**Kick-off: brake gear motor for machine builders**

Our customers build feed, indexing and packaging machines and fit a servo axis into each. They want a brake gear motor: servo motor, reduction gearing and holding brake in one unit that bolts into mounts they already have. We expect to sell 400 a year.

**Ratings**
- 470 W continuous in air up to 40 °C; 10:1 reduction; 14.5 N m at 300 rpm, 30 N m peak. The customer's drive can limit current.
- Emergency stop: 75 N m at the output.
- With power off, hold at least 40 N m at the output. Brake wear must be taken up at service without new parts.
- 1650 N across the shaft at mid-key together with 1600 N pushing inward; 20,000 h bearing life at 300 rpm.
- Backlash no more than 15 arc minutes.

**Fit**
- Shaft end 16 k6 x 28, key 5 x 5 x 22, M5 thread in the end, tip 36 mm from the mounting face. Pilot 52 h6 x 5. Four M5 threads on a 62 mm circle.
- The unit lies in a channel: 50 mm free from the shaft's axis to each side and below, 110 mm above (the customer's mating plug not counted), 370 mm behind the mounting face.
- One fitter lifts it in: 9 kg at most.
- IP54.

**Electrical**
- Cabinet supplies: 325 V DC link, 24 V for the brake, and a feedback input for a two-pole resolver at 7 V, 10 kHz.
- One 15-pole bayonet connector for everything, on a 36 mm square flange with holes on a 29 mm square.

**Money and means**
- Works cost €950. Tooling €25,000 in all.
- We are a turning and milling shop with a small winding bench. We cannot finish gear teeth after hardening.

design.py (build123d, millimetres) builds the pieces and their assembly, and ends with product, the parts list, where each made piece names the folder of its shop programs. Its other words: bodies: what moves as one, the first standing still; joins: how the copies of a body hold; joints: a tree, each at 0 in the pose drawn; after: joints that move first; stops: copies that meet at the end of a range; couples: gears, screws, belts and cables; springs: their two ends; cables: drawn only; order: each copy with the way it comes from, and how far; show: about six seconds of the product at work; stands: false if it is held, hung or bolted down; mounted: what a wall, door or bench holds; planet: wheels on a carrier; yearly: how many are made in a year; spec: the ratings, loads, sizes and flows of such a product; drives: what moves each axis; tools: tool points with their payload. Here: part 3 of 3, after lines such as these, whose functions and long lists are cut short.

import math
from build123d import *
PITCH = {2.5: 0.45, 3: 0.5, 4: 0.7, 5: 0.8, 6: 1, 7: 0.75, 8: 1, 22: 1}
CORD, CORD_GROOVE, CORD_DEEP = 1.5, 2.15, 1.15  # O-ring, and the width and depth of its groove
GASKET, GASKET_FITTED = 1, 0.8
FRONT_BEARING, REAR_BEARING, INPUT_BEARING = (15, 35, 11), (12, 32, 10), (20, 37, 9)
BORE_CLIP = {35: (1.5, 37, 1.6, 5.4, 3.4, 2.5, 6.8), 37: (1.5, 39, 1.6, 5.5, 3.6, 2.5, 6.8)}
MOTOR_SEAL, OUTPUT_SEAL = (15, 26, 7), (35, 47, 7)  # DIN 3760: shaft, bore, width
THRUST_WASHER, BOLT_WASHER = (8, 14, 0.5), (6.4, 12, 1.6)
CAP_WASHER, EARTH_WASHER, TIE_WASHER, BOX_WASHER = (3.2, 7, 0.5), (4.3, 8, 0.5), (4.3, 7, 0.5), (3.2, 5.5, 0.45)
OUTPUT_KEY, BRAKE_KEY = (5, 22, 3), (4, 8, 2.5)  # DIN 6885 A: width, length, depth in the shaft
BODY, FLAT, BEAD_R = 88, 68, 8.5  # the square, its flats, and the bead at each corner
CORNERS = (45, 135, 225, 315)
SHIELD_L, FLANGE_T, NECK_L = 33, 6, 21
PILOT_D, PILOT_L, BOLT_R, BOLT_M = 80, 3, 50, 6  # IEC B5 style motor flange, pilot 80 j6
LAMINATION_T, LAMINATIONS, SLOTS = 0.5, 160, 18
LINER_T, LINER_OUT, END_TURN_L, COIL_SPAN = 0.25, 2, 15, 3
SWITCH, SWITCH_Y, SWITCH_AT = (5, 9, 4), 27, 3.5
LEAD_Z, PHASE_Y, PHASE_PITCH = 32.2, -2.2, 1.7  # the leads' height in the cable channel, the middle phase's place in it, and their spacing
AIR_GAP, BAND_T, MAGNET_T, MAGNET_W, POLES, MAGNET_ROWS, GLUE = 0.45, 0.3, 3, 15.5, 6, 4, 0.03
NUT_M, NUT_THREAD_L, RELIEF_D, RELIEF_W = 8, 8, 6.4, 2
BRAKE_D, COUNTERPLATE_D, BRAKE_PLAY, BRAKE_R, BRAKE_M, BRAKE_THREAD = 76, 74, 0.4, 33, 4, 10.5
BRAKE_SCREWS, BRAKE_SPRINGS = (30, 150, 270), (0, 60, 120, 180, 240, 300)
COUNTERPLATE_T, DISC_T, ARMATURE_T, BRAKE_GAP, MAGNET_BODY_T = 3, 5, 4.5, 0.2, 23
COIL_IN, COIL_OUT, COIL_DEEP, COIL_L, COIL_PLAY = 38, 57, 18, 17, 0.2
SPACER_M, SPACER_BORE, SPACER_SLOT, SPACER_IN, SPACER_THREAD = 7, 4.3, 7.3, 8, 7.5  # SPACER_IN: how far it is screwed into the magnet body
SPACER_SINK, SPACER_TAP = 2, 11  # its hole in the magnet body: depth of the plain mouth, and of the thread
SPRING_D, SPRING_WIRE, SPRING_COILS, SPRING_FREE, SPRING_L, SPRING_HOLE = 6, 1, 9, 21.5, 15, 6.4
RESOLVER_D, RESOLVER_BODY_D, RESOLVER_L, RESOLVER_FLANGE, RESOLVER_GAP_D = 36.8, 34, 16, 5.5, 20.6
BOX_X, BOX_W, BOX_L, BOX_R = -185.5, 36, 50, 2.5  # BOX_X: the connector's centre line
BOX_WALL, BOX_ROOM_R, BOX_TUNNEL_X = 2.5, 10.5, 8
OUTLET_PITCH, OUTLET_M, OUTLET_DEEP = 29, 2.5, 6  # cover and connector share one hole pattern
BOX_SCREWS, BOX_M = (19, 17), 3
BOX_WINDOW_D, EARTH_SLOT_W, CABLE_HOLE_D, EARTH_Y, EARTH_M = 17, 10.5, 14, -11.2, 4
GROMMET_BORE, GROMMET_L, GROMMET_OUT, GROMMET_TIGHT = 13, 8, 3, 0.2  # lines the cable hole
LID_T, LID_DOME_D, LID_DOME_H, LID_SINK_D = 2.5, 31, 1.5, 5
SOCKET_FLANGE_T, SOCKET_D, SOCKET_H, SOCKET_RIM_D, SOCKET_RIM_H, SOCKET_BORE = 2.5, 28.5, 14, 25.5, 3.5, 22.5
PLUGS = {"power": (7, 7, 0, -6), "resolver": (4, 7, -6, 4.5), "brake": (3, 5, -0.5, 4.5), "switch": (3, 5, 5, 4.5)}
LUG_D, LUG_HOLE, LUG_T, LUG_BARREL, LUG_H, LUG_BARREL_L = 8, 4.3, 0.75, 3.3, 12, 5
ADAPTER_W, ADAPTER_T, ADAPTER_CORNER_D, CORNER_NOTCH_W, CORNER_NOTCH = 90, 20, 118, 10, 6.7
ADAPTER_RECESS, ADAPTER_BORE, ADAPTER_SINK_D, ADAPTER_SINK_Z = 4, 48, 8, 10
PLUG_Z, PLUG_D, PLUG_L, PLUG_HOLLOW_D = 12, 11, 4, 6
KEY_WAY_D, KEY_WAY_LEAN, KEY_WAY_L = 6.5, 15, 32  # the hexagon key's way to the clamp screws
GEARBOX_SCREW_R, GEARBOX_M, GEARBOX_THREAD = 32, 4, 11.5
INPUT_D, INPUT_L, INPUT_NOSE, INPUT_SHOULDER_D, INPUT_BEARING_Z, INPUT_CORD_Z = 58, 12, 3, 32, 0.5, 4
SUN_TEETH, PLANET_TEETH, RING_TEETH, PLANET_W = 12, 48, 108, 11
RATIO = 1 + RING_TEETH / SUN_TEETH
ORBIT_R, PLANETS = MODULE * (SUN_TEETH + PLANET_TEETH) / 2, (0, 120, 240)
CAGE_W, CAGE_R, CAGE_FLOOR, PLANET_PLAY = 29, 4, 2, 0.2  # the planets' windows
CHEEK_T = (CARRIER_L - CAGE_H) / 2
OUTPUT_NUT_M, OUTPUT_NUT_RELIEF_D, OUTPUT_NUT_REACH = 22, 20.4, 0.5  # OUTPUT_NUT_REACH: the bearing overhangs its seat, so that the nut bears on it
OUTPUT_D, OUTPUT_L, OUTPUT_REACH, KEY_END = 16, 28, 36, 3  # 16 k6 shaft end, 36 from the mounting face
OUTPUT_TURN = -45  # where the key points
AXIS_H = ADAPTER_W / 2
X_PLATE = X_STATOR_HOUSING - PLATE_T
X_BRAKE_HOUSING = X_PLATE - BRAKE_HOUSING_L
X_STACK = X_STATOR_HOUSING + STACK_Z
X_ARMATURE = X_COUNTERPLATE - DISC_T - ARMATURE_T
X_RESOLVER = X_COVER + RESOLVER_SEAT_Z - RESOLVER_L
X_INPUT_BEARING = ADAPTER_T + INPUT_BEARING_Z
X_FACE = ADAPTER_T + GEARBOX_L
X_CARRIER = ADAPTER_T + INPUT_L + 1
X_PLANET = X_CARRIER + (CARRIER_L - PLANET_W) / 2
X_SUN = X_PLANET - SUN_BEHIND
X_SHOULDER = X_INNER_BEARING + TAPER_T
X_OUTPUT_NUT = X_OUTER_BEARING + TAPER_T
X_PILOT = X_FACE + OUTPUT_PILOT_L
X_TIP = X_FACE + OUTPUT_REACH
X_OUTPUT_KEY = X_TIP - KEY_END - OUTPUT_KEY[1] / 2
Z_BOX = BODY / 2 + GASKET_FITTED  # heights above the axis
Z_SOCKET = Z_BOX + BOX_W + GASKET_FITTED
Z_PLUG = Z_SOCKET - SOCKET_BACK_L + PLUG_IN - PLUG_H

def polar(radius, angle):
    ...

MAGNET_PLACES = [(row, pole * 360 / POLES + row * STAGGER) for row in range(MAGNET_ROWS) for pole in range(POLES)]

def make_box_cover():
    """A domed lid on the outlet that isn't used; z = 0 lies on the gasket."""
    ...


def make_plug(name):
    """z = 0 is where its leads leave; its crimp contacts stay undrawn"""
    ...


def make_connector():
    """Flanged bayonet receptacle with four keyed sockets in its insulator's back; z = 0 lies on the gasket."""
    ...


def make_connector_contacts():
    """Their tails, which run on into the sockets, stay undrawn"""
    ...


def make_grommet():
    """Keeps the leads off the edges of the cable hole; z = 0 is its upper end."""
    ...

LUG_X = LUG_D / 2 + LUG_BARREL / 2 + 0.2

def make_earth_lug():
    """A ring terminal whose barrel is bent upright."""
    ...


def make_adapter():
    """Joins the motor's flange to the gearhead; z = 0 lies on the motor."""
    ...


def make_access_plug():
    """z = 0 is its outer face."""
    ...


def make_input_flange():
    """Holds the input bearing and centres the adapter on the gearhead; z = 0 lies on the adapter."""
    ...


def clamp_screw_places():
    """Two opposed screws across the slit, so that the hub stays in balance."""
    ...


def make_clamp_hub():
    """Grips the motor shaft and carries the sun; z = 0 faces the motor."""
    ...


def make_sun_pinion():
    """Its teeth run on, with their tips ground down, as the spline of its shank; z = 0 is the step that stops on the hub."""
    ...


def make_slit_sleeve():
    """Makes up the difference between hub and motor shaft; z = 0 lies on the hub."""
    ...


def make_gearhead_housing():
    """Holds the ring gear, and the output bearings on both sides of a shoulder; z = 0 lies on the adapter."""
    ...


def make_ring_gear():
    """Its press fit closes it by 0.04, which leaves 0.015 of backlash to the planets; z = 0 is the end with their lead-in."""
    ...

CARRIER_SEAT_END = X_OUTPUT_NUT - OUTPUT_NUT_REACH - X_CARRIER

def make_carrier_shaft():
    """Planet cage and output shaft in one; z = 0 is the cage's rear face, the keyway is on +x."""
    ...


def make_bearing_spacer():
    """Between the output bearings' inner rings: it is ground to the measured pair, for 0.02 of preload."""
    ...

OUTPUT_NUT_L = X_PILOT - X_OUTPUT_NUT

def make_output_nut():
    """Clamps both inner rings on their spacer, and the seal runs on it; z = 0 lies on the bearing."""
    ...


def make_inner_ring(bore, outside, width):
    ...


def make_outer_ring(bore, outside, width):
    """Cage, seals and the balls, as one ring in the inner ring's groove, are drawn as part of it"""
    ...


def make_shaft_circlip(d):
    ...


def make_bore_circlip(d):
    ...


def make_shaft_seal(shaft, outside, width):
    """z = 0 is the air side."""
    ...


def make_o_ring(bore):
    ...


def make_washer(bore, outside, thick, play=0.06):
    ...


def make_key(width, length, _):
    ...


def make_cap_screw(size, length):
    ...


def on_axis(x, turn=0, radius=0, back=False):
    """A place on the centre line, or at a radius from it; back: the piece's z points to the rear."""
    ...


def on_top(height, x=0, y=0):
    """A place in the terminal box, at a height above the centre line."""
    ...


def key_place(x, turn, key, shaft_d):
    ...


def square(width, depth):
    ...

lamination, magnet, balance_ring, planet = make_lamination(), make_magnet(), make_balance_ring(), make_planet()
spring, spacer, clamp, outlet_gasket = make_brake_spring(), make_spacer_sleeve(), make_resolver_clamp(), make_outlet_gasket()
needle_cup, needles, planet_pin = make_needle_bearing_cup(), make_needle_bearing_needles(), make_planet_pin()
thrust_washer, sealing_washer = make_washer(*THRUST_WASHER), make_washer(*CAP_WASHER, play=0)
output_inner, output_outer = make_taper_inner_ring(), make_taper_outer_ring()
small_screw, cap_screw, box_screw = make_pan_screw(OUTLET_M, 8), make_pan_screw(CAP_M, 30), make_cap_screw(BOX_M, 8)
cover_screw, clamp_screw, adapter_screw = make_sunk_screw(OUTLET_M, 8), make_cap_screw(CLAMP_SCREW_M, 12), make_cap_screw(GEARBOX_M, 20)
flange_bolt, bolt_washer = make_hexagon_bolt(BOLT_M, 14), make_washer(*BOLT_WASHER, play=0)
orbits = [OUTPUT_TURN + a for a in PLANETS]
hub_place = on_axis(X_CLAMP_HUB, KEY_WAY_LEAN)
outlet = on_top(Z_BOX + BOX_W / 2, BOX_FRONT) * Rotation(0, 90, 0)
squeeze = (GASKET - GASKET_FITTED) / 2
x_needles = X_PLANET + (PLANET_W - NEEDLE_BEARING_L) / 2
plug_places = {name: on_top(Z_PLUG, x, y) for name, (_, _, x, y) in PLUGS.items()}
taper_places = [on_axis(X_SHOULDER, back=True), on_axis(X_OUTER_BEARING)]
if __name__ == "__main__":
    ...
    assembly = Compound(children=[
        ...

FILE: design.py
        *[on_top(Z_BOX + BOX_WALL + BOX_WASHER[2], x, y) * box_screw for x, y in square(*BOX_SCREWS)],  # Box screw
        on_top(BODY / 2, 0, EARTH_Y) * make_earth_lug(),  # Earth lug-1
        on_top(BODY / 2 + LUG_T, 0, EARTH_Y) * make_washer(*EARTH_WASHER, play=0),  # Earth washer-1
        on_top(BODY / 2 + LUG_T + EARTH_WASHER[2], 0, EARTH_Y) * make_cap_screw(EARTH_M, 6),  # Earth screw-1
        on_top(BODY / 2 + GROMMET_OUT) * make_grommet(),  # Lead grommet-1
        on_top(Z_BOX + BOX_W - squeeze) * outlet_gasket,  # Outlet gasket-1
        outlet * Location((0, 0, -squeeze)) * outlet_gasket,  # Outlet gasket-2
        on_top(Z_SOCKET) * make_connector(),  # Connector-1
        on_top(Z_SOCKET) * make_connector_contacts(),  # Connector contacts-1
        plug_places["power"] * make_plug("power"),  # Power plug-1
        plug_places["resolver"] * make_plug("resolver"),  # Resolver plug-1
        plug_places["brake"] * make_plug("brake"),  # Brake plug-1
        plug_places["switch"] * make_plug("switch"),  # Switch plug-1
        *[on_top(Z_SOCKET + SOCKET_FLANGE_T, x, y) * small_screw for x, y in square(OUTLET_PITCH, OUTLET_PITCH)],  # Connector screw
        outlet * Location((0, 0, GASKET_FITTED)) * make_box_cover(),  # Box cover-1
        *[outlet * Location((x, y, GASKET_FITTED + LID_T)) * cover_screw for x, y in square(OUTLET_PITCH, OUTLET_PITCH)],  # Cover screw

        on_axis(0) * make_adapter(),  # Adapter-1
        Location((PLUG_Z, 0, ADAPTER_W)) * make_access_plug(),  # Access plug-1
        *[on_axis(-FLANGE_T, a, BOLT_R, back=True) * bolt_washer for a in CORNERS],  # Flange washer
        *[on_axis(-FLANGE_T - BOLT_WASHER[2], a, BOLT_R, back=True) * flange_bolt for a in CORNERS],  # Flange bolt
        *[on_axis(ADAPTER_SINK_Z, a, GEARBOX_SCREW_R, back=True) * adapter_screw for a in CORNERS],  # Adapter screw
        on_axis(ADAPTER_T) * make_input_flange(),  # Input flange-1
        on_axis(ADAPTER_T + INPUT_CORD_Z + CORD_GROOVE / 2) * make_o_ring(INPUT_D - 2 * CORD),  # Flange O-ring-1
        on_axis(X_INPUT_BEARING) * make_inner_ring(*INPUT_BEARING),  # Input bearing inner ring-1
        on_axis(X_INPUT_BEARING) * make_outer_ring(*INPUT_BEARING),  # Input bearing outer ring-1
        on_axis(X_INPUT_BEARING - BORE_CLIP[37][0]) * make_bore_circlip(37),  # Bore circlip 37-1
        on_axis(X_INPUT_BEARING + INPUT_BEARING[2]) * make_shaft_circlip(20),  # Shaft circlip 20-1
        hub_place * make_clamp_hub(),  # Clamp hub-1
        on_axis(X_SUN, KEY_WAY_LEAN) * make_sun_pinion(),  # Sun pinion-1
        hub_place * make_slit_sleeve(),  # Slit sleeve-1
        *[hub_place * place * clamp_screw for place in clamp_screw_places()],  # Clamp screw
        on_axis(ADAPTER_T) * make_gearhead_housing(),  # Gearhead housing-1
        on_axis(ADAPTER_T + INPUT_L) * make_ring_gear(),  # Ring gear-1
        on_axis(X_CARRIER, OUTPUT_TURN) * make_carrier_shaft(),  # Carrier shaft-1
        *[on_axis(X_PLANET, a, ORBIT_R) * Rotation(0, 0, 180 / PLANET_TEETH) * planet for a in orbits],  # Planet
        *[on_axis(x_needles, a, ORBIT_R) * needle_cup for a in orbits],  # Needle cup
        *[on_axis(x_needles, a, ORBIT_R) * needles for a in orbits],  # Needles
        *[on_axis(X_CARRIER, a, ORBIT_R) * planet_pin for a in orbits],  # Planet pin
        *[on_axis(x, a, ORBIT_R) * thrust_washer for a in orbits for x in (X_CARRIER + CHEEK_T, X_PLANET + PLANET_W + PLANET_PLAY / 2)],  # Thrust washer
        *[place * output_inner for place in taper_places],  # Output bearing inner ring
        *[place * output_outer for place in taper_places],  # Output bearing outer ring
        on_axis(X_SHOULDER) * make_bearing_spacer(),  # Bearing spacer-1
        on_axis(X_OUTPUT_NUT) * make_output_nut(),  # Output nut-1
        on_axis(X_PILOT, back=True) * make_shaft_seal(*OUTPUT_SEAL),  # Output shaft seal-1
        key_place(X_OUTPUT_KEY, OUTPUT_TURN, OUTPUT_KEY, OUTPUT_D) * make_key(*OUTPUT_KEY),  # Output key-1
    ])


# ================================================================ product
def copies(name, count, first=1):
    return [f"{name}-{k}" for k in range(first, first + count)]


def made(name, material, finish, **more):
    return {name: {"folder": name.lower().replace(" ", "_"), "material": material, "finish": finish, **more}}


def bought(name, what, material=None, finish=None, grams=None, **more):
    told = {"material": material, "finish": finish, "grams": grams}
    return {name: {"bought": what, **{k: v for k, v in told.items() if v}, **more}}


def put(*names, way=None, travel=None, **more):
    return {"put": list(names), **({"from": way, "travel": travel} if way else {}), **more}


def thread(male, size, start, end):
    """A thread along a piece's own axis, or between two points."""
    start, end = ([0, 0, at] if isinstance(at, (int, float)) else list(at) for at in (start, end))
    return {"male": male, "d": size, "pitch": PITCH[size], "from": start, "to": end}


def lead(d, finish, *points):
    """A lead through points (x, y, height above the centre line, direction)."""
    return {"d": d, "finish": finish, "through": [["frame", [x, y, AXIS_H + z], way] for x, y, z, way in points]}


FRONT, REAR, ABOVE, BELOW, FAR, NEAR = [1, 0, 0], [-1, 0, 0], [0, 0, 1], [0, 0, -1], [0, 1, 0], [0, -1, 0]
BLUE, BLACK = "#1c2484 paint", "#161616 paint"
POWER_LEAD, PAIR_LEAD, BRAKE_LEAD, SWITCH_LEAD = 1.6, 1.6, 1.2, 1  # diameters; a pair is twisted and screened
LEAD_R, LOOP_X = 5, 23  # the leads' bends, and where their spare loops turn behind the box's cover


def to_plug(hole, plug, low, high):
    """Up through the cable hole, and round a loop with 50 mm to spare between two heights, into a plug; hole and plug: (x, y) in the box."""
    (x, y), (px, py), turn, rise = hole, plug, (high - low) / 2, min(LEAD_R, Z_PLUG - high)
    return [
        (BOX_X + x, y, low - LEAD_R, ABOVE), (BOX_X + x + LEAD_R, y, low, FRONT), (BOX_X + LOOP_X, y, low, FRONT),
        (BOX_X + LOOP_X + turn, y, low + turn, ABOVE), (BOX_X + LOOP_X, y, high, REAR), (BOX_X + px + rise, py, high, REAR), (BOX_X + px, py, Z_PLUG, ABOVE)]


def from_channel(hole, way):
    """Along the cable channel, and up into the cable hole."""
    return [(BOX_X + hole[0] - way[0] * LEAD_R, hole[1], LEAD_Z, way), (BOX_X + hole[0], hole[1], LEAD_Z + LEAD_R, ABOVE)]


def phase_lead(finish, hole, plug, low, high):
    return lead(POWER_LEAD, finish, (X_STACK - END_TURN_L, hole[1], LEAD_Z, REAR), *from_channel(hole, REAR), *to_plug(hole, plug, low, high))


def switch_lead(y):
    hole = (2.5, y)
    return lead(
        SWITCH_LEAD, "white plastic", (X_STACK - END_TURN_L - SWITCH[2], y, SWITCH_Y + 1, REAR), (X_PLATE, y, LEAD_Z, REAR),
        *from_channel(hole, REAR), *to_plug(hole, (PLUGS["switch"][2], y + 1.2), 50, 66))


def brake_lead(finish, y):
    hole = (0, y)
    return lead(
        BRAKE_LEAD, finish, (BOX_X, y, math.sqrt((COIL_OUT - COIL_PLAY) ** 2 / 4 - y**2), ABOVE), *to_plug(hole, (PLUGS["brake"][2], y + 1.2), 51.4, 64.5))


def resolver_pair(finish, y):
    hole, x_out, x_up = (-2.3, y), X_RESOLVER + 3, X_BRAKE_HOUSING + 2.7
    height = LEAD_Z - 2 * LEAD_R - 0.3
    return lead(
        PAIR_LEAD, finish, (x_out, y, math.sqrt(RESOLVER_BODY_D**2 / 4 - y**2), ABOVE), (x_out + LEAD_R, y, height, FRONT),
        (x_up - LEAD_R, y, height, FRONT), (x_up, y, height + LEAD_R, ABOVE), (x_up + LEAD_R, y, LEAD_Z, FRONT),
        *from_channel(hole, FRONT), *to_plug(hole, (PLUGS["resolver"][2], y + 1.2), 53, 63))


def earth_lead():
    """From the ring lug round the rear of the box into the power plug; it has the most to spare."""
    x, top, rear = BOX_X + LUG_X, BODY / 2 + LUG_H, BOX_X - 13
    return lead(
        POWER_LEAD, "#8fb52a plastic", (x, EARTH_Y, top, ABOVE), (x - LEAD_R, EARTH_Y, top + LEAD_R, REAR), (BOX_X - 6, EARTH_Y, top + LEAD_R, REAR),
        (rear, EARTH_Y + 7, top + 3, FAR), (rear, 5, top, FAR), (rear + LEAD_R, 5 + LEAD_R, top - 1, FRONT), (rear + 2 * LEAD_R, 5, top, NEAR),
        (rear + 2 * LEAD_R, -2.5, top + 2, NEAR), (rear + 2 * LEAD_R, -7.5, top + 2 + LEAD_R, ABOVE), (BOX_X - 1.5, -7.5, Z_PLUG, ABOVE))


def radial(angle):
    return [0, *polar(1, angle)]


def planet_centre(k):
    y, z = polar(ORBIT_R, OUTPUT_TURN + PLANETS[k - 1])
    return [X_PLANET, y, AXIS_H + z]


def spring_ends(k):
    y, z = polar(BRAKE_R, BRAKE_SPRINGS[k - 1])
    return {"copy": f"Brake spring-{k}", "from": ["frame", [X_ARMATURE - SPRING_L, y, AXIS_H + z]], "to": ["armature", [X_ARMATURE, y, AXIS_H + z]]}


STACK, MAGNETS = copies("Lamination", LAMINATIONS), copies("Rotor magnet", POLES * MAGNET_ROWS)
RESOLVER, CONNECTOR = "brushless resolver size 15, 2 poles, 7 V 10 kHz", "flanged bayonet receptacle with plug-in back, 3 power pins + earth 400 V 12 A, 11 signal pins, IP65"
TAPER = "taper roller bearing 32005, 25 x 47 x 15"
HK0810 = "drawn cup needle bearing HK0810, 8 x 12 x 10"
PLUG_COPIES = [f"{name.capitalize()} plug-1" for name in PLUGS]
THREE = (1, 2, 3)

product = {
    "name": "Brake gear motor",
    "yearly": 400,
    "pieces": {
        **made("Stator housing", "aluminium 6063-T6", BLUE),
        **made("Front shield", "aluminium 6061-T6", BLUE),
        **made("Bearing plate", "aluminium 6061-T6", BLUE),
        **made("Brake housing", "aluminium 6063-T6", BLUE),
        **made("End cover", "aluminium 6061-T6", BLUE),
        **made("Resolver cap", "aluminium 6061-T6", BLUE),
        **made("Cap gasket", "rubber NBR", "black rubber"),
        **made("Lamination", "electrical steel M400-50A", "steel"),
        **made("Motor shaft", "steel C45", "steel"),
        **made("Rotor sleeve", "steel C45", "steel"),
        **made("Balance ring", "brass C360", "brass"),
        **made("Brake hub", "steel C45", "steel"),
        **made("Counterplate", "steel C45", "steel"),
        **made("Brake armature", "mild steel S235", "steel"),
        **made("Brake magnet body", "mild steel S235", "zinc steel", threads=[
            thread(False, SPACER_M, *[(*polar(BRAKE_R, a), MAGNET_BODY_T - deep) for deep in (SPACER_SINK, SPACER_TAP)]) for a in BRAKE_SCREWS]),
        **made("Brake spring", "spring steel", "steel"),
        **made("Spacer sleeve", "free-cutting steel 11SMnPb30", "steel", threads=[thread(True, SPACER_M, 0, SPACER_THREAD)]),
        **made("Resolver clamp", "brass C360", "brass"),
        **made("Terminal box", "aluminium 6061-T6", BLACK),
        **made("Box cover", "aluminium 6061-T6", BLACK),
        **made("Box gasket", "rubber NBR", "black rubber"),
        **made("Outlet gasket", "rubber NBR", "black rubber"),
        **made("Adapter", "aluminium 6061-T6", "#cfcbb8 anodised aluminium"),
        **made("Input flange", "aluminium 6061-T6", "aluminium"),
        **made("Clamp hub", "alloy steel 42CrMo4", "steel"),
        **made("Sun pinion", "case-hardening steel 16MnCr5", "steel"),
        **made("Slit sleeve", "free-cutting steel 11SMnPb30", "steel"),
        **made("Gearhead housing", "steel C45", "#2a2723 blackened steel"),
        **made("Ring gear", "alloy steel 42CrMo4", "steel"),
        **made("Carrier shaft", "alloy steel 42CrMo4", "bright steel", threads=[thread(True, OUTPUT_NUT_M, X_PILOT - X_CARRIER, CARRIER_SEAT_END + RELIEF_W)]),
        **made("Bearing spacer", "steel C45", "steel"),
        **made("Output nut", "alloy steel 42CrMo4", "bright steel", threads=[thread(False, OUTPUT_NUT_M, 0, OUTPUT_NUT_L)]),
        **made("Planet", "case-hardening steel 16MnCr5", "steel"),
        **bought("Stator winding", "enamelled copper wire 2 x 0.65, class F, wound as a three-phase stator winding, 46 turns a coil, 325 V 470 W", "copper wire", "copper", 620),
        **bought("Slot liners", "aramid slot liner paper 0.25 with wedges, class F", "paper", "#e6dcc0 plastic", 25),
        **bought("Thermal switch", "bimetal winding thermal switch 140 C, opens when hot, 250 V 2.5 A", "steel", "white plastic", 1),
        **bought("Lead sleeving", "silicone-coated glass braid sleeving, bore 4, wall 0.4, 32 long, 2.5 kV, class H", "silicone", "#8a3324 rubber", 0.25),
        **bought("Rotor magnet", "neodymium arc magnet N38SH 38.5 x 32.5 x 20", "neodymium", "nickel", 7.2),
        **bought("Rotor band", "aramid roving band in epoxy", "aramid cord", "#c9a227 plastic", 4),
        **bought("Brake coil", "potted brake coil 24 V DC 20 W", "copper", "copper", 130),
        **bought("Friction disc", "brake friction disc 54 x 5, square bore 20, 5 N m", "bakelite", "#4a3f35 plastic", 16),
        **bought("Resolver stator", RESOLVER, "steel", "steel", 55),
        **bought("Resolver rotor", RESOLVER, "steel", "copper", 25),
        **bought("Connector", CONNECTOR, "PA6-GF30", "#161616 plastic", 18),
        **bought("Connector contacts", CONNECTOR, "brass", "silver", 2.7),
        **bought("Power plug", "keyed crimp plug, 4 ways, 3 mm pitch, friction lock, 600 V 10 A", "PA6 V0", "black plastic", 0.9),
        **bought("Resolver plug", "keyed crimp plug, 7 ways, 1.5 mm pitch, friction lock, 50 V 1 A", "PA6 V0", "white plastic", 0.4),
        **bought("Brake plug", "keyed crimp plug, 2 ways, 2 mm pitch, key A, friction lock, 100 V 2 A", "PA6 V0", "red plastic", 0.2),
        **bought("Switch plug", "keyed crimp plug, 2 ways, 2 mm pitch, key B, friction lock, 100 V 2 A", "PA6 V0", "white plastic", 0.2),
        **bought("Earth lug", "crimp ring terminal M4, bent 90 degrees, 0.5-1.5 mm2", "copper, tinned", "tin", 0.6),
        **bought("Lead grommet", "silicone sleeve grommet 13 x 14.2 x 8, 180 C", "silicone", "#8a3324 rubber", 0.25),
        **bought("Rating plate", "self-adhesive foil rating plate 52 x 37", "PET", "#d9d5c2 plastic", 0.5),
        **bought("Access plug", "ribbed push-in sealing plug 11 x 4, soft TPE", "TPE", "#c9c08f plastic", 0.3),
        **bought("Front bearing inner ring", "BEARING 6202"), **bought("Front bearing outer ring", "BEARING 6202"),
        **bought("Rear bearing inner ring", "BEARING 6201"), **bought("Rear bearing outer ring", "BEARING 6201"),
        # Back to back, their load centres lie 26.6 apart: 1650 N on the key puts 3.4 kN on the front one (27 kN dynamic).
        # At 300 rpm it lasts 55,000 h, and 22,000 h with the 1600 N of thrust as well.
        **bought("Output bearing inner ring", TAPER, "bearing steel 100Cr6 ring and rollers, pressed steel cage", "ground steel", 74),
        **bought("Output bearing outer ring", TAPER, "bearing steel 100Cr6", "ground steel", 36),
        **bought("Input bearing inner ring", "deep groove ball bearing 6904-2RS, 20 x 37 x 9", "bearing steel 100Cr6", "steel", 12),
        **bought("Input bearing outer ring", "deep groove ball bearing 6904-2RS, 20 x 37 x 9", "bearing steel 100Cr6", "steel", 25),
        **bought("Needle cup", HK0810, "case-hardened sheet steel", "bright steel", 1.65),
        **bought("Needles", HK0810, "bearing steel 100Cr6 needles in a steel cage", "bright steel", 1.35),
        **bought("Planet pin", "cylindrical bearing roller DIN 5402 8 x 20, h5, lapped", "hardened steel, 60 HRC", "ground steel", 7.85),
        **bought("Thrust washer", "shim ring 8 x 14 x 0.5, steel, DIN 988", "steel strip, cold rolled", "steel", 0.41),  # spur teeth put no thrust on it
        **bought("Wave washer", "wave spring washer for bearing 6201, 31.6 x 26.4 x 0.4, 3 high free, 50 N at 1.6", "spring steel", "bright steel", 0.74, flexible=True),
        **bought("Shaft circlip 12", "shaft circlip DIN 471 12 x 1, groove 11.5 x 1.1", "spring steel", "blackened spring steel", 0.5, flexible=True),
        **bought("Shaft circlip 15", "shaft circlip DIN 471 15 x 1, groove 14.3 x 1.1", "spring steel", "blackened spring steel", 0.72, flexible=True),
        **bought("Shaft circlip 20", "shaft circlip DIN 471 20 x 1.2, groove 19 x 1.3", "spring steel", "blackened spring steel", 1.31, flexible=True),
        **bought("Bore circlip 35", "bore circlip DIN 472 35 x 1.5, groove 37 x 1.6", "spring steel", "blackened spring steel", 3.28, flexible=True),
        **bought("Bore circlip 37", "bore circlip DIN 472 37 x 1.5, groove 39 x 1.6", "spring steel", "blackened spring steel", 3.6, flexible=True),
        **bought("Motor shaft seal", "rotary shaft seal 15 x 26 x 7, type A, nbr", "rubber", "black rubber", 5.5),
        **bought("Output shaft seal", "rotary shaft seal 35 x 47 x 7, type A, nbr", "rubber", "black rubber", 10),
        **bought("Shield O-ring", "ORING 75x1.5"), **bought("Housing O-ring", "ORING 77x1.5"), **bought("Flange O-ring", "ORING 55x1.5"),
        **bought("Brake key", "parallel key DIN6885 A 4 x 4 x 8, steel C45", "steel C45", "bright steel", 0.9),
        **bought("Output key", "parallel key DIN6885 A 5 x 5 x 22, steel C45", "steel C45", "bright steel", 4.1),
        **bought("Clocking pin", "spring pin ISO 8752 2.5 x 8", "spring steel", "blackened spring steel", 0.2),
        **bought("Plate pin", "spring pin ISO 8752 2.5 x 16", "spring steel", "bright steel", 0.4),
        **bought("Stator pin", "spring pin ISO 8752 2.5 x 6", "spring steel", "blackened spring steel", 0.15),
        **bought("Shield screw", "ISO7380 M4x16", finish="zinc steel"),
        **bought("Tie screw", "ISO4762 M4x65", finish="zinc steel"),
        **bought("Cap screw", "ISO7045 M3x30", finish="zinc steel"),
        **bought("Sealing washer", "NYLON M3", finish="black plastic"),
        **bought("Brake screw", "ISO4762 M4x45"),
        **bought("Resolver screw", "ISO7045 M2.5x8"),
        **bought("Resolver nut", "ISO4032 M8x1"),
        **bought("Box screw", "ISO4762 M3x8"),
        **bought("Earth screw", "ISO4762 M4x6"),
        **bought("Earth washer", "serrated lock washer DIN 6798 A 4.3 x 8 x 0.5", "spring steel", "zinc steel", 0.14),  # its teeth are left off
        **bought("Tie washer", "serrated safety washer for cap screws 4.3 x 7 x 0.5", "spring steel", "zinc steel", 0.1),  # its teeth are left off
        **bought("Box washer", "serrated safety washer for cap screws 3.2 x 5.5 x 0.45", "spring steel", "zinc steel", 0.05),  # its teeth are left off
        **bought("Connector screw", "ISO7045 M2.5x8", finish="zinc steel"),
        **bought("Cover screw", "countersunk screw ISO 7046 M2.5 x 8", "steel", "blackened steel", 0.35,
                 threads=[thread(True, OUTLET_M, -1.5, -8)]),
        **bought("Flange bolt", "ISO4017 M6x14", finish="zinc steel"),
        **bought("Flange washer", "ISO7089 M6", finish="zinc steel"),
        **bought("Adapter screw", "ISO4762 M4x20"),
        **bought("Clamp screw", "ISO4762 M4x12"),
    },
    # The friction disc turns with the rotor, but also floats along its hub within the air gap
    "bodies": {
        "frame": ["Stator housing-1"],
        "output": [
            "Carrier shaft-1", "Output key-1", "Bearing spacer-1", "Output nut-1", *copies("Output bearing inner ring", 2),
            *copies("Planet pin", 3), *copies("Thrust washer", 6)],
        "rotor": [
            "Motor shaft-1", "Rotor sleeve-1", *copies("Balance ring", 2), *MAGNETS, "Rotor band-1", "Front bearing inner ring-1",
            "Rear bearing inner ring-1", "Shaft circlip 15-1", "Brake key-1", "Brake hub-1", "Shaft circlip 12-1", "Friction disc-1",
            "Resolver rotor-1", "Resolver nut-1", "Clamp hub-1", "Sun pinion-1", "Slit sleeve-1", *copies("Clamp screw", 2),
            "Input bearing inner ring-1", "Shaft circlip 20-1"],
        **{f"planet {k}": [f"Planet-{k}", f"Needle cup-{k}", f"Needles-{k}"] for k in THREE},
        "armature": ["Brake armature-1"],
    },
    # Screws and nuts go in with thread-locking compound, which also seals the output nut; screws that carry earth have serrated washers instead.
    # The gearhead stands upright to take the motor. First the two clamp screws are tightened to 4.5 N m through the plug's hole,
    # half a rotor turn apart and with the brake released, which centres the motor; only then the flange bolts.
    "joins": [
        *[[a, b, "glue"] for a, b in zip(STACK, STACK[1:])],  # bonding varnish
        *[[name, "Stator housing-1", "press"] for name in STACK],  # shrunk in; the pin holds the torque however hot it runs
        ["Stator pin-1", "Stator housing-1", "press"],
        ["Slot liners-1", STACK[0], "glue"], ["Stator winding-1", "Slot liners-1", "glue"], ["Thermal switch-1", "Stator winding-1", "glue"],  # impregnating resin
        ["Lead sleeving-1", "Stator winding-1", "glue"],  # laced to the end turns, and impregnated with them
        ["Rating plate-1", "Stator housing-1", "glue"],
        *[[name, "Motor shaft-1", "press"] for name in ("Rotor sleeve-1", *copies("Balance ring", 2), "Front bearing inner ring-1", "Rear bearing inner ring-1")],
        *[[name, "Rotor sleeve-1", "glue"] for name in MAGNETS],  # in a comb that is indexed from row to row
        *[["Rotor band-1", name, "glue"] for name in MAGNETS],
        ["Motor shaft seal-1", "Front shield-1", "press"], ["Output shaft seal-1", "Gearhead housing-1", "press"],
        ["Brake coil-1", "Brake magnet body-1", "glue"],
        ["Clocking pin-1", "Stator housing-1", "press"], ["Clocking pin-2", "Brake housing-1", "press"],
        ["Clocking pin-3", "Gearhead housing-1", "press"], ["Clocking pin-4", "Bearing plate-1", "press"],
        *[["Plate pin-1", name, "press"] for name in ("Stator housing-1", "Bearing plate-1", "Brake housing-1")],
        *[[name, "Connector-1", "press"] for name in PLUG_COPIES],
        ["Ring gear-1", "Gearhead housing-1", "press"],  # the fit alone holds 110 N m, and retaining compound adds to it
        *[[name, "Gearhead housing-1", "press"] for name in copies("Output bearing outer ring", 2)],
        ["Access plug-1", "Adapter-1", "press"], ["Lead grommet-1", "Brake housing-1", "press"],
        ["Clamp hub-1", "Slit sleeve-1", "clamp"], ["Slit sleeve-1", "Motor shaft-1", "clamp"],
        ["Input bearing inner ring-1", "Clamp hub-1", "press"],
        ["Sun pinion-1", "Clamp hub-1", "press"],  # retaining compound also fills the spline's roots and keeps the grease in
        *[[name, "Carrier shaft-1", "press"] for name in (*copies("Planet pin", 3), *copies("Output bearing inner ring", 2), "Output key-1")],
        *[[f"Needle cup-{k}", f"Planet-{k}", "press"] for k in THREE],
    ],
    "joints": [
        {"name": "output", "type": "hinge", "on": "frame", "moves": "output", "at": [X_FACE, 0, AXIS_H], "axis": FRONT, "after": {"brake": BRAKE_GAP}},
        {"name": "rotor", "type": "hinge", "on": "frame", "moves": "rotor", "at": [0, 0, AXIS_H], "axis": FRONT},
        *[{"name": f"planet {k}", "type": "hinge", "on": "output", "moves": f"planet {k}", "at": planet_centre(k), "axis": FRONT} for k in THREE],
        {"name": "brake", "type": "slide", "on": "frame", "moves": "armature", "at": [X_ARMATURE, 0, AXIS_H], "axis": REAR, "range": [0, BRAKE_GAP]},
    ],
    "stops": [
        {"joint": "brake", "at": 0, "between": ["Brake armature-1", "Friction disc-1"]},
        {"joint": "brake", "at": BRAKE_GAP, "between": ["Brake armature-1", "Brake magnet body-1"]},
    ],
    "couples": [
        {"follows": "rotor", "drive": "output", "ratio": RATIO, "between": ["Sun pinion-1", "Planet-1"], "planet": True},
        *[{"follows": f"planet {k}", "drive": "output", "ratio": -RING_TEETH / PLANET_TEETH, "between": [f"Planet-{k}", "Ring gear-1"], "planet": True} for k in THREE],
    ],
    "springs": [spring_ends(k) for k in range(1, len(BRAKE_SPRINGS) + 1)],
    # 470 W at 3000 rpm is 1.5 N m; 10:1 at 97 % gives 14.5 N m at 300 rpm. The drive limits its current to 3.8 A: the gearhead's 30 N m.
    # A usual stop is ramped down before the brake drops. In an emergency stop the brake puts up to 64 N m on the gearhead, which is rated 75 N m for that.
    # With its flanks relieved, the sun's contact stress is 1000 MPa at rated torque and 1150 at peak (limit 1500), and 2160 in that stop (limit 2400).
    "drives": [{"joint": "output", "by": ["Stator winding-1", "Rotor magnet-1"], "rated": 14.5, "peak": 30, "speed": 1800, "brake": True}],
    "tools": [{"on": "Carrier shaft-1", "at": [X_OUTPUT_KEY, 0, AXIS_H], "payload_kg": 168}],
    # Every circuit ends at the one connector; drive, supplies, their fuses and the stop button are in the machine's cabinet.
    # Each has a keyed plug in the connector's back, with a loop that lets the connector lift 50 mm. Power keeps to the near side, signals to the far side.
    # Motor: three phases from the servo drive's 325 V DC link, 2.0 A, 9.1 A peak, on three 0.75 mm2 leads, the power plug and 12 A contacts.
    # Brake: 24 V DC, 0.83 A from the drive's brake output, with its varistor, on two 0.25 mm2 leads. The stop button drops it and cuts the drive.
    # Thermal switch: the drive's 24 V sensor input, 10 mA, on two leads with reinforced insulation.
    # Resolver: 7 V, 10 kHz, 50 mA excitation and the sine and cosine returns, to the drive's feedback input on three screened pairs; the screens have a contact of their own.
    # Earth: from the power plug to a screw of its own in the brake housing. The plate pin, sprung tight in both housings, carries it on to the stator housing,
    # and so do the bare end faces, which the tie screws clamp on serrated washers. Box and cover are screwed down on bare pads.
    "cables": [
        phase_lead("black plastic", (1.5, PHASE_Y - PHASE_PITCH), (1.5, -7.5), 51.4, 64.6),
        phase_lead("brown plastic", (1.5, PHASE_Y), (1.5, -4.5), 51.4, 64.6),
        phase_lead("grey plastic", (-1.5, PHASE_Y + PHASE_PITCH), (-1.5, -4.5), 52.8, 62.8),
        earth_lead(),
        switch_lead(2.3), switch_lead(4.3),
        brake_lead("red plastic", 2.3), brake_lead("blue plastic", 4.3),
        resolver_pair("red plastic", 1.6), resolver_pair("yellow plastic", 3.3), resolver_pair("blue plastic", 5),
    ],
    "order": [
        put("Stator housing-1"),
        {"group": "stator", "steps": [
            put(STACK[-1]), *[put(name, way=REAR, travel=1) for name in STACK[-2::-1]],
            put("Slot liners-1", way=REAR, travel=90), put("Stator winding-1", in_place="wound"), put("Thermal switch-1", way=REAR, travel=10),
            put("Lead sleeving-1", way=REAR, travel=10)]},
        put("@stator", way=REAR, travel=125),
        put("Stator pin-1", way=FAR, travel=10), put("Clocking pin-1", way=FRONT, travel=10),
        {"group": "rotor", "steps": [
            put("Motor shaft-1"), put("Balance ring-1", way=REAR, travel=190), put("Rotor sleeve-1", way=REAR, travel=185),
            put("Balance ring-2", way=REAR, travel=105),
            *[put(name, way=radial(a), travel=10) for name, (_, a) in zip(MAGNETS, MAGNET_PLACES)],
            put("Rotor band-1", in_place="wound"),
            put("Rear bearing inner ring-1", "Rear bearing outer ring-1", way=REAR, travel=90), put("Brake key-1", way=radial(0), travel=10)]},
        {"group": "front end", "steps": [
            put("Front shield-1"), put("Front bearing inner ring-1", "Front bearing outer ring-1", way=REAR, travel=35),
            put("Bore circlip 35-1", way=REAR, travel=25), put("Shield O-ring-1", way=REAR, travel=10), put("@rotor", way=REAR, travel=75),
            put("Shaft circlip 15-1", way=FRONT, travel=45), put("Motor shaft seal-1", way=FRONT, travel=40)]},
        put("@front end", way=FRONT, travel=210),
        *[put(f"Shield screw-{k}", path=[[17, 0, 0], [20 * v for v in radial(a)]]) for k, a in enumerate(CORNERS, 1)],
        {"group": "rear end", "steps": [
            put("Bearing plate-1"), put("Plate pin-1", way=FRONT, travel=15), put("Housing O-ring-1", way=FRONT, travel=10),
            put("Housing O-ring-2", way=REAR, travel=10), put("Clocking pin-4", way=REAR, travel=10), put("Wave washer-1", way=FRONT, travel=15)]},
        put("@rear end", way=REAR, travel=90),
        put("Brake hub-1", way=REAR, travel=80), put("Shaft circlip 12-1", way=REAR, travel=65),
        put("Counterplate-1", way=REAR, travel=75), put("Friction disc-1", way=REAR, travel=70),
        {"group": "brake magnet", "steps": [
            put("Brake magnet body-1"), put("Brake coil-1", way=FRONT, travel=20), put(*copies("Brake spring", 6), way=FRONT, travel=20),
            put("Brake armature-1", way=FRONT, travel=15), put(*copies("Spacer sleeve", 3), way=FRONT, travel=20)]},
        put("@brake magnet", way=REAR, travel=70), put(*copies("Brake screw", 3), way=REAR, travel=50),
        # The gap is set with a feeler gauge. The plugs of stator and brake are passed out through the cable hole before the housing slides home.
        put("Brake housing-1", way=REAR, travel=75), put("Clocking pin-2", way=REAR, travel=10),

        # The resolver's stator is fitted to the cover on the bench, and its plug is led along the open channel and out of the cable hole before the cover closes.
        {"group": "cover", "steps": [
            put("End cover-1"), put("Housing O-ring-3", way=FRONT, travel=10), put("Resolver stator-1", way=REAR, travel=30),
            put(*copies("Resolver clamp", 3), way=REAR, travel=20), put(*copies("Resolver screw", 3), way=REAR, travel=20)]},
        put("@cover", way=REAR, travel=35), put(*copies("Tie washer", 4), way=REAR, travel=10), put(*copies("Tie screw", 4), way=REAR, travel=70),
        put("Resolver rotor-1", way=REAR, travel=30), put("Resolver nut-1", way=REAR, travel=12),
        put("Cap gasket-1", way=REAR, travel=25), put("Resolver cap-1", way=REAR, travel=25),
        put(*copies("Sealing washer", 2), way=REAR, travel=5), put(*copies("Cap screw", 2), way=REAR, travel=35),
        put("Lead grommet-1", way=ABOVE, travel=10),
        put("Box gasket-1", way=ABOVE, travel=10), put("Terminal box-1", way=ABOVE, travel=10),
        put(*copies("Box washer", 4), way=ABOVE, travel=45), put(*copies("Box screw", 4), way=ABOVE, travel=45),
        put("Earth lug-1", way=ABOVE, travel=45), put("Earth washer-1", way=ABOVE, travel=45), put("Earth screw-1", way=ABOVE, travel=45),
        put("Outlet gasket-1", way=ABOVE, travel=10),
        {"group": "connector", "steps": [put("Connector-1", "Connector contacts-1"), put(*PLUG_COPIES, way=BELOW, travel=10)]},
        put("@connector", way=ABOVE, travel=20),
        put(*copies("Connector screw", 4), way=ABOVE, travel=25),
        put("Outlet gasket-2", way=FRONT, travel=10), put("Box cover-1", way=FRONT, travel=10), put(*copies("Cover screw", 4), way=FRONT, travel=12),
        put("Rating plate-1", way=FAR, travel=10),
        *[{"group": f"planet {k}", "steps": [put(f"Planet-{k}"), put(f"Needle cup-{k}", f"Needles-{k}", way=REAR, travel=15)]} for k in THREE],
        {"group": "carrier", "steps": [
            put("Carrier shaft-1"),
            *[step for k, a in zip(THREE, PLANETS) for step in (
                put(*copies("Thrust washer", 2, 2 * k - 1), way=radial(OUTPUT_TURN + a), travel=25),
                put(f"@planet {k}", way=radial(OUTPUT_TURN + a), travel=25), put(f"Planet pin-{k}", way=REAR, travel=28))],
            put("Output bearing inner ring-1", way=FRONT, travel=75), put("Bearing spacer-1", way=FRONT, travel=60)]},
        {"group": "sun", "steps": [put("Clamp hub-1"), put("Sun pinion-1", way=FRONT, travel=12)]},
        {"group": "input", "steps": [
            put("Input flange-1"), put("Input bearing inner ring-1", "Input bearing outer ring-1", way=REAR, travel=18),
            put("Bore circlip 37-1", way=REAR, travel=10), put("@sun", way=REAR, travel=42), put("Shaft circlip 20-1", way=FRONT, travel=28),
            put("Flange O-ring-1", way=FRONT, travel=15), put("Slit sleeve-1", way=REAR, travel=25),
            put("Clamp screw-1", way=radial(KEY_WAY_LEAN + 90), travel=25), put("Clamp screw-2", way=radial(KEY_WAY_LEAN - 90), travel=25)]},
        {"group": "gearhead", "steps": [
            put("Gearhead housing-1"), put("Output bearing outer ring-1", way=REAR, travel=55), put("Output bearing outer ring-2", way=FRONT, travel=28),
            put("Ring gear-1", way=REAR, travel=35), put("@carrier", way=REAR, travel=110), put("Output bearing inner ring-2", way=FRONT, travel=58),
            put("Output nut-1", way=FRONT, travel=45), put("Output shaft seal-1", way=FRONT, travel=42),
            put("Output key-1", way=radial(OUTPUT_TURN), travel=10), put("@input", way=REAR, travel=40), put("Clocking pin-3", way=REAR, travel=10),
            put("Adapter-1", way=REAR, travel=20), put(*copies("Adapter screw", 4), way=REAR, travel=35)]},
        put("@gearhead", way=FRONT, travel=35),
        *[step for k, a in enumerate(CORNERS, 1) for step in (
            {"group": f"bolt {k}", "steps": [put(f"Flange bolt-{k}"), put(f"Flange washer-{k}", way=FRONT, travel=16)]},
            put(f"@bolt {k}", path=[[-12.8, 0, 0], [20 * v for v in radial(a)]]))],
        put("Access plug-1", way=ABOVE, travel=10),
    ],
    "show": [
        {"move": {"brake": BRAKE_GAP}, "seconds": 0.5},
        {"move": {"output": 360}, "seconds": 2.5},
        {"move": {"output": 180}, "seconds": 1.5},
        {"move": {"output": 0}, "seconds": 1.2},
        {"move": {"brake": 0}, "seconds": 0.5},
    ],
    "stands": False,
    "mounted": ["Gearhead housing-1"],
    "spec": {
        "grams": 7000,
        "volts": 325, "watts": 470, "ip": 54,
        "mates": [["Gearhead housing-1", "PCD 62"]],
        "loads": [
            {"on": "Carrier shaft-1", "newtons": 1650, "way": [0, 0, -1], "at": [X_OUTPUT_KEY, 0, AXIS_H]},
            {"on": "Carrier shaft-1", "newtons": 1600, "way": REAR, "at": [X_TIP, 0, AXIS_H]},
            {"joint": "output", "newton_metres": 30},
            {"joint": "output", "newton_metres": 75},  # emergency stop
        ],
    },
}
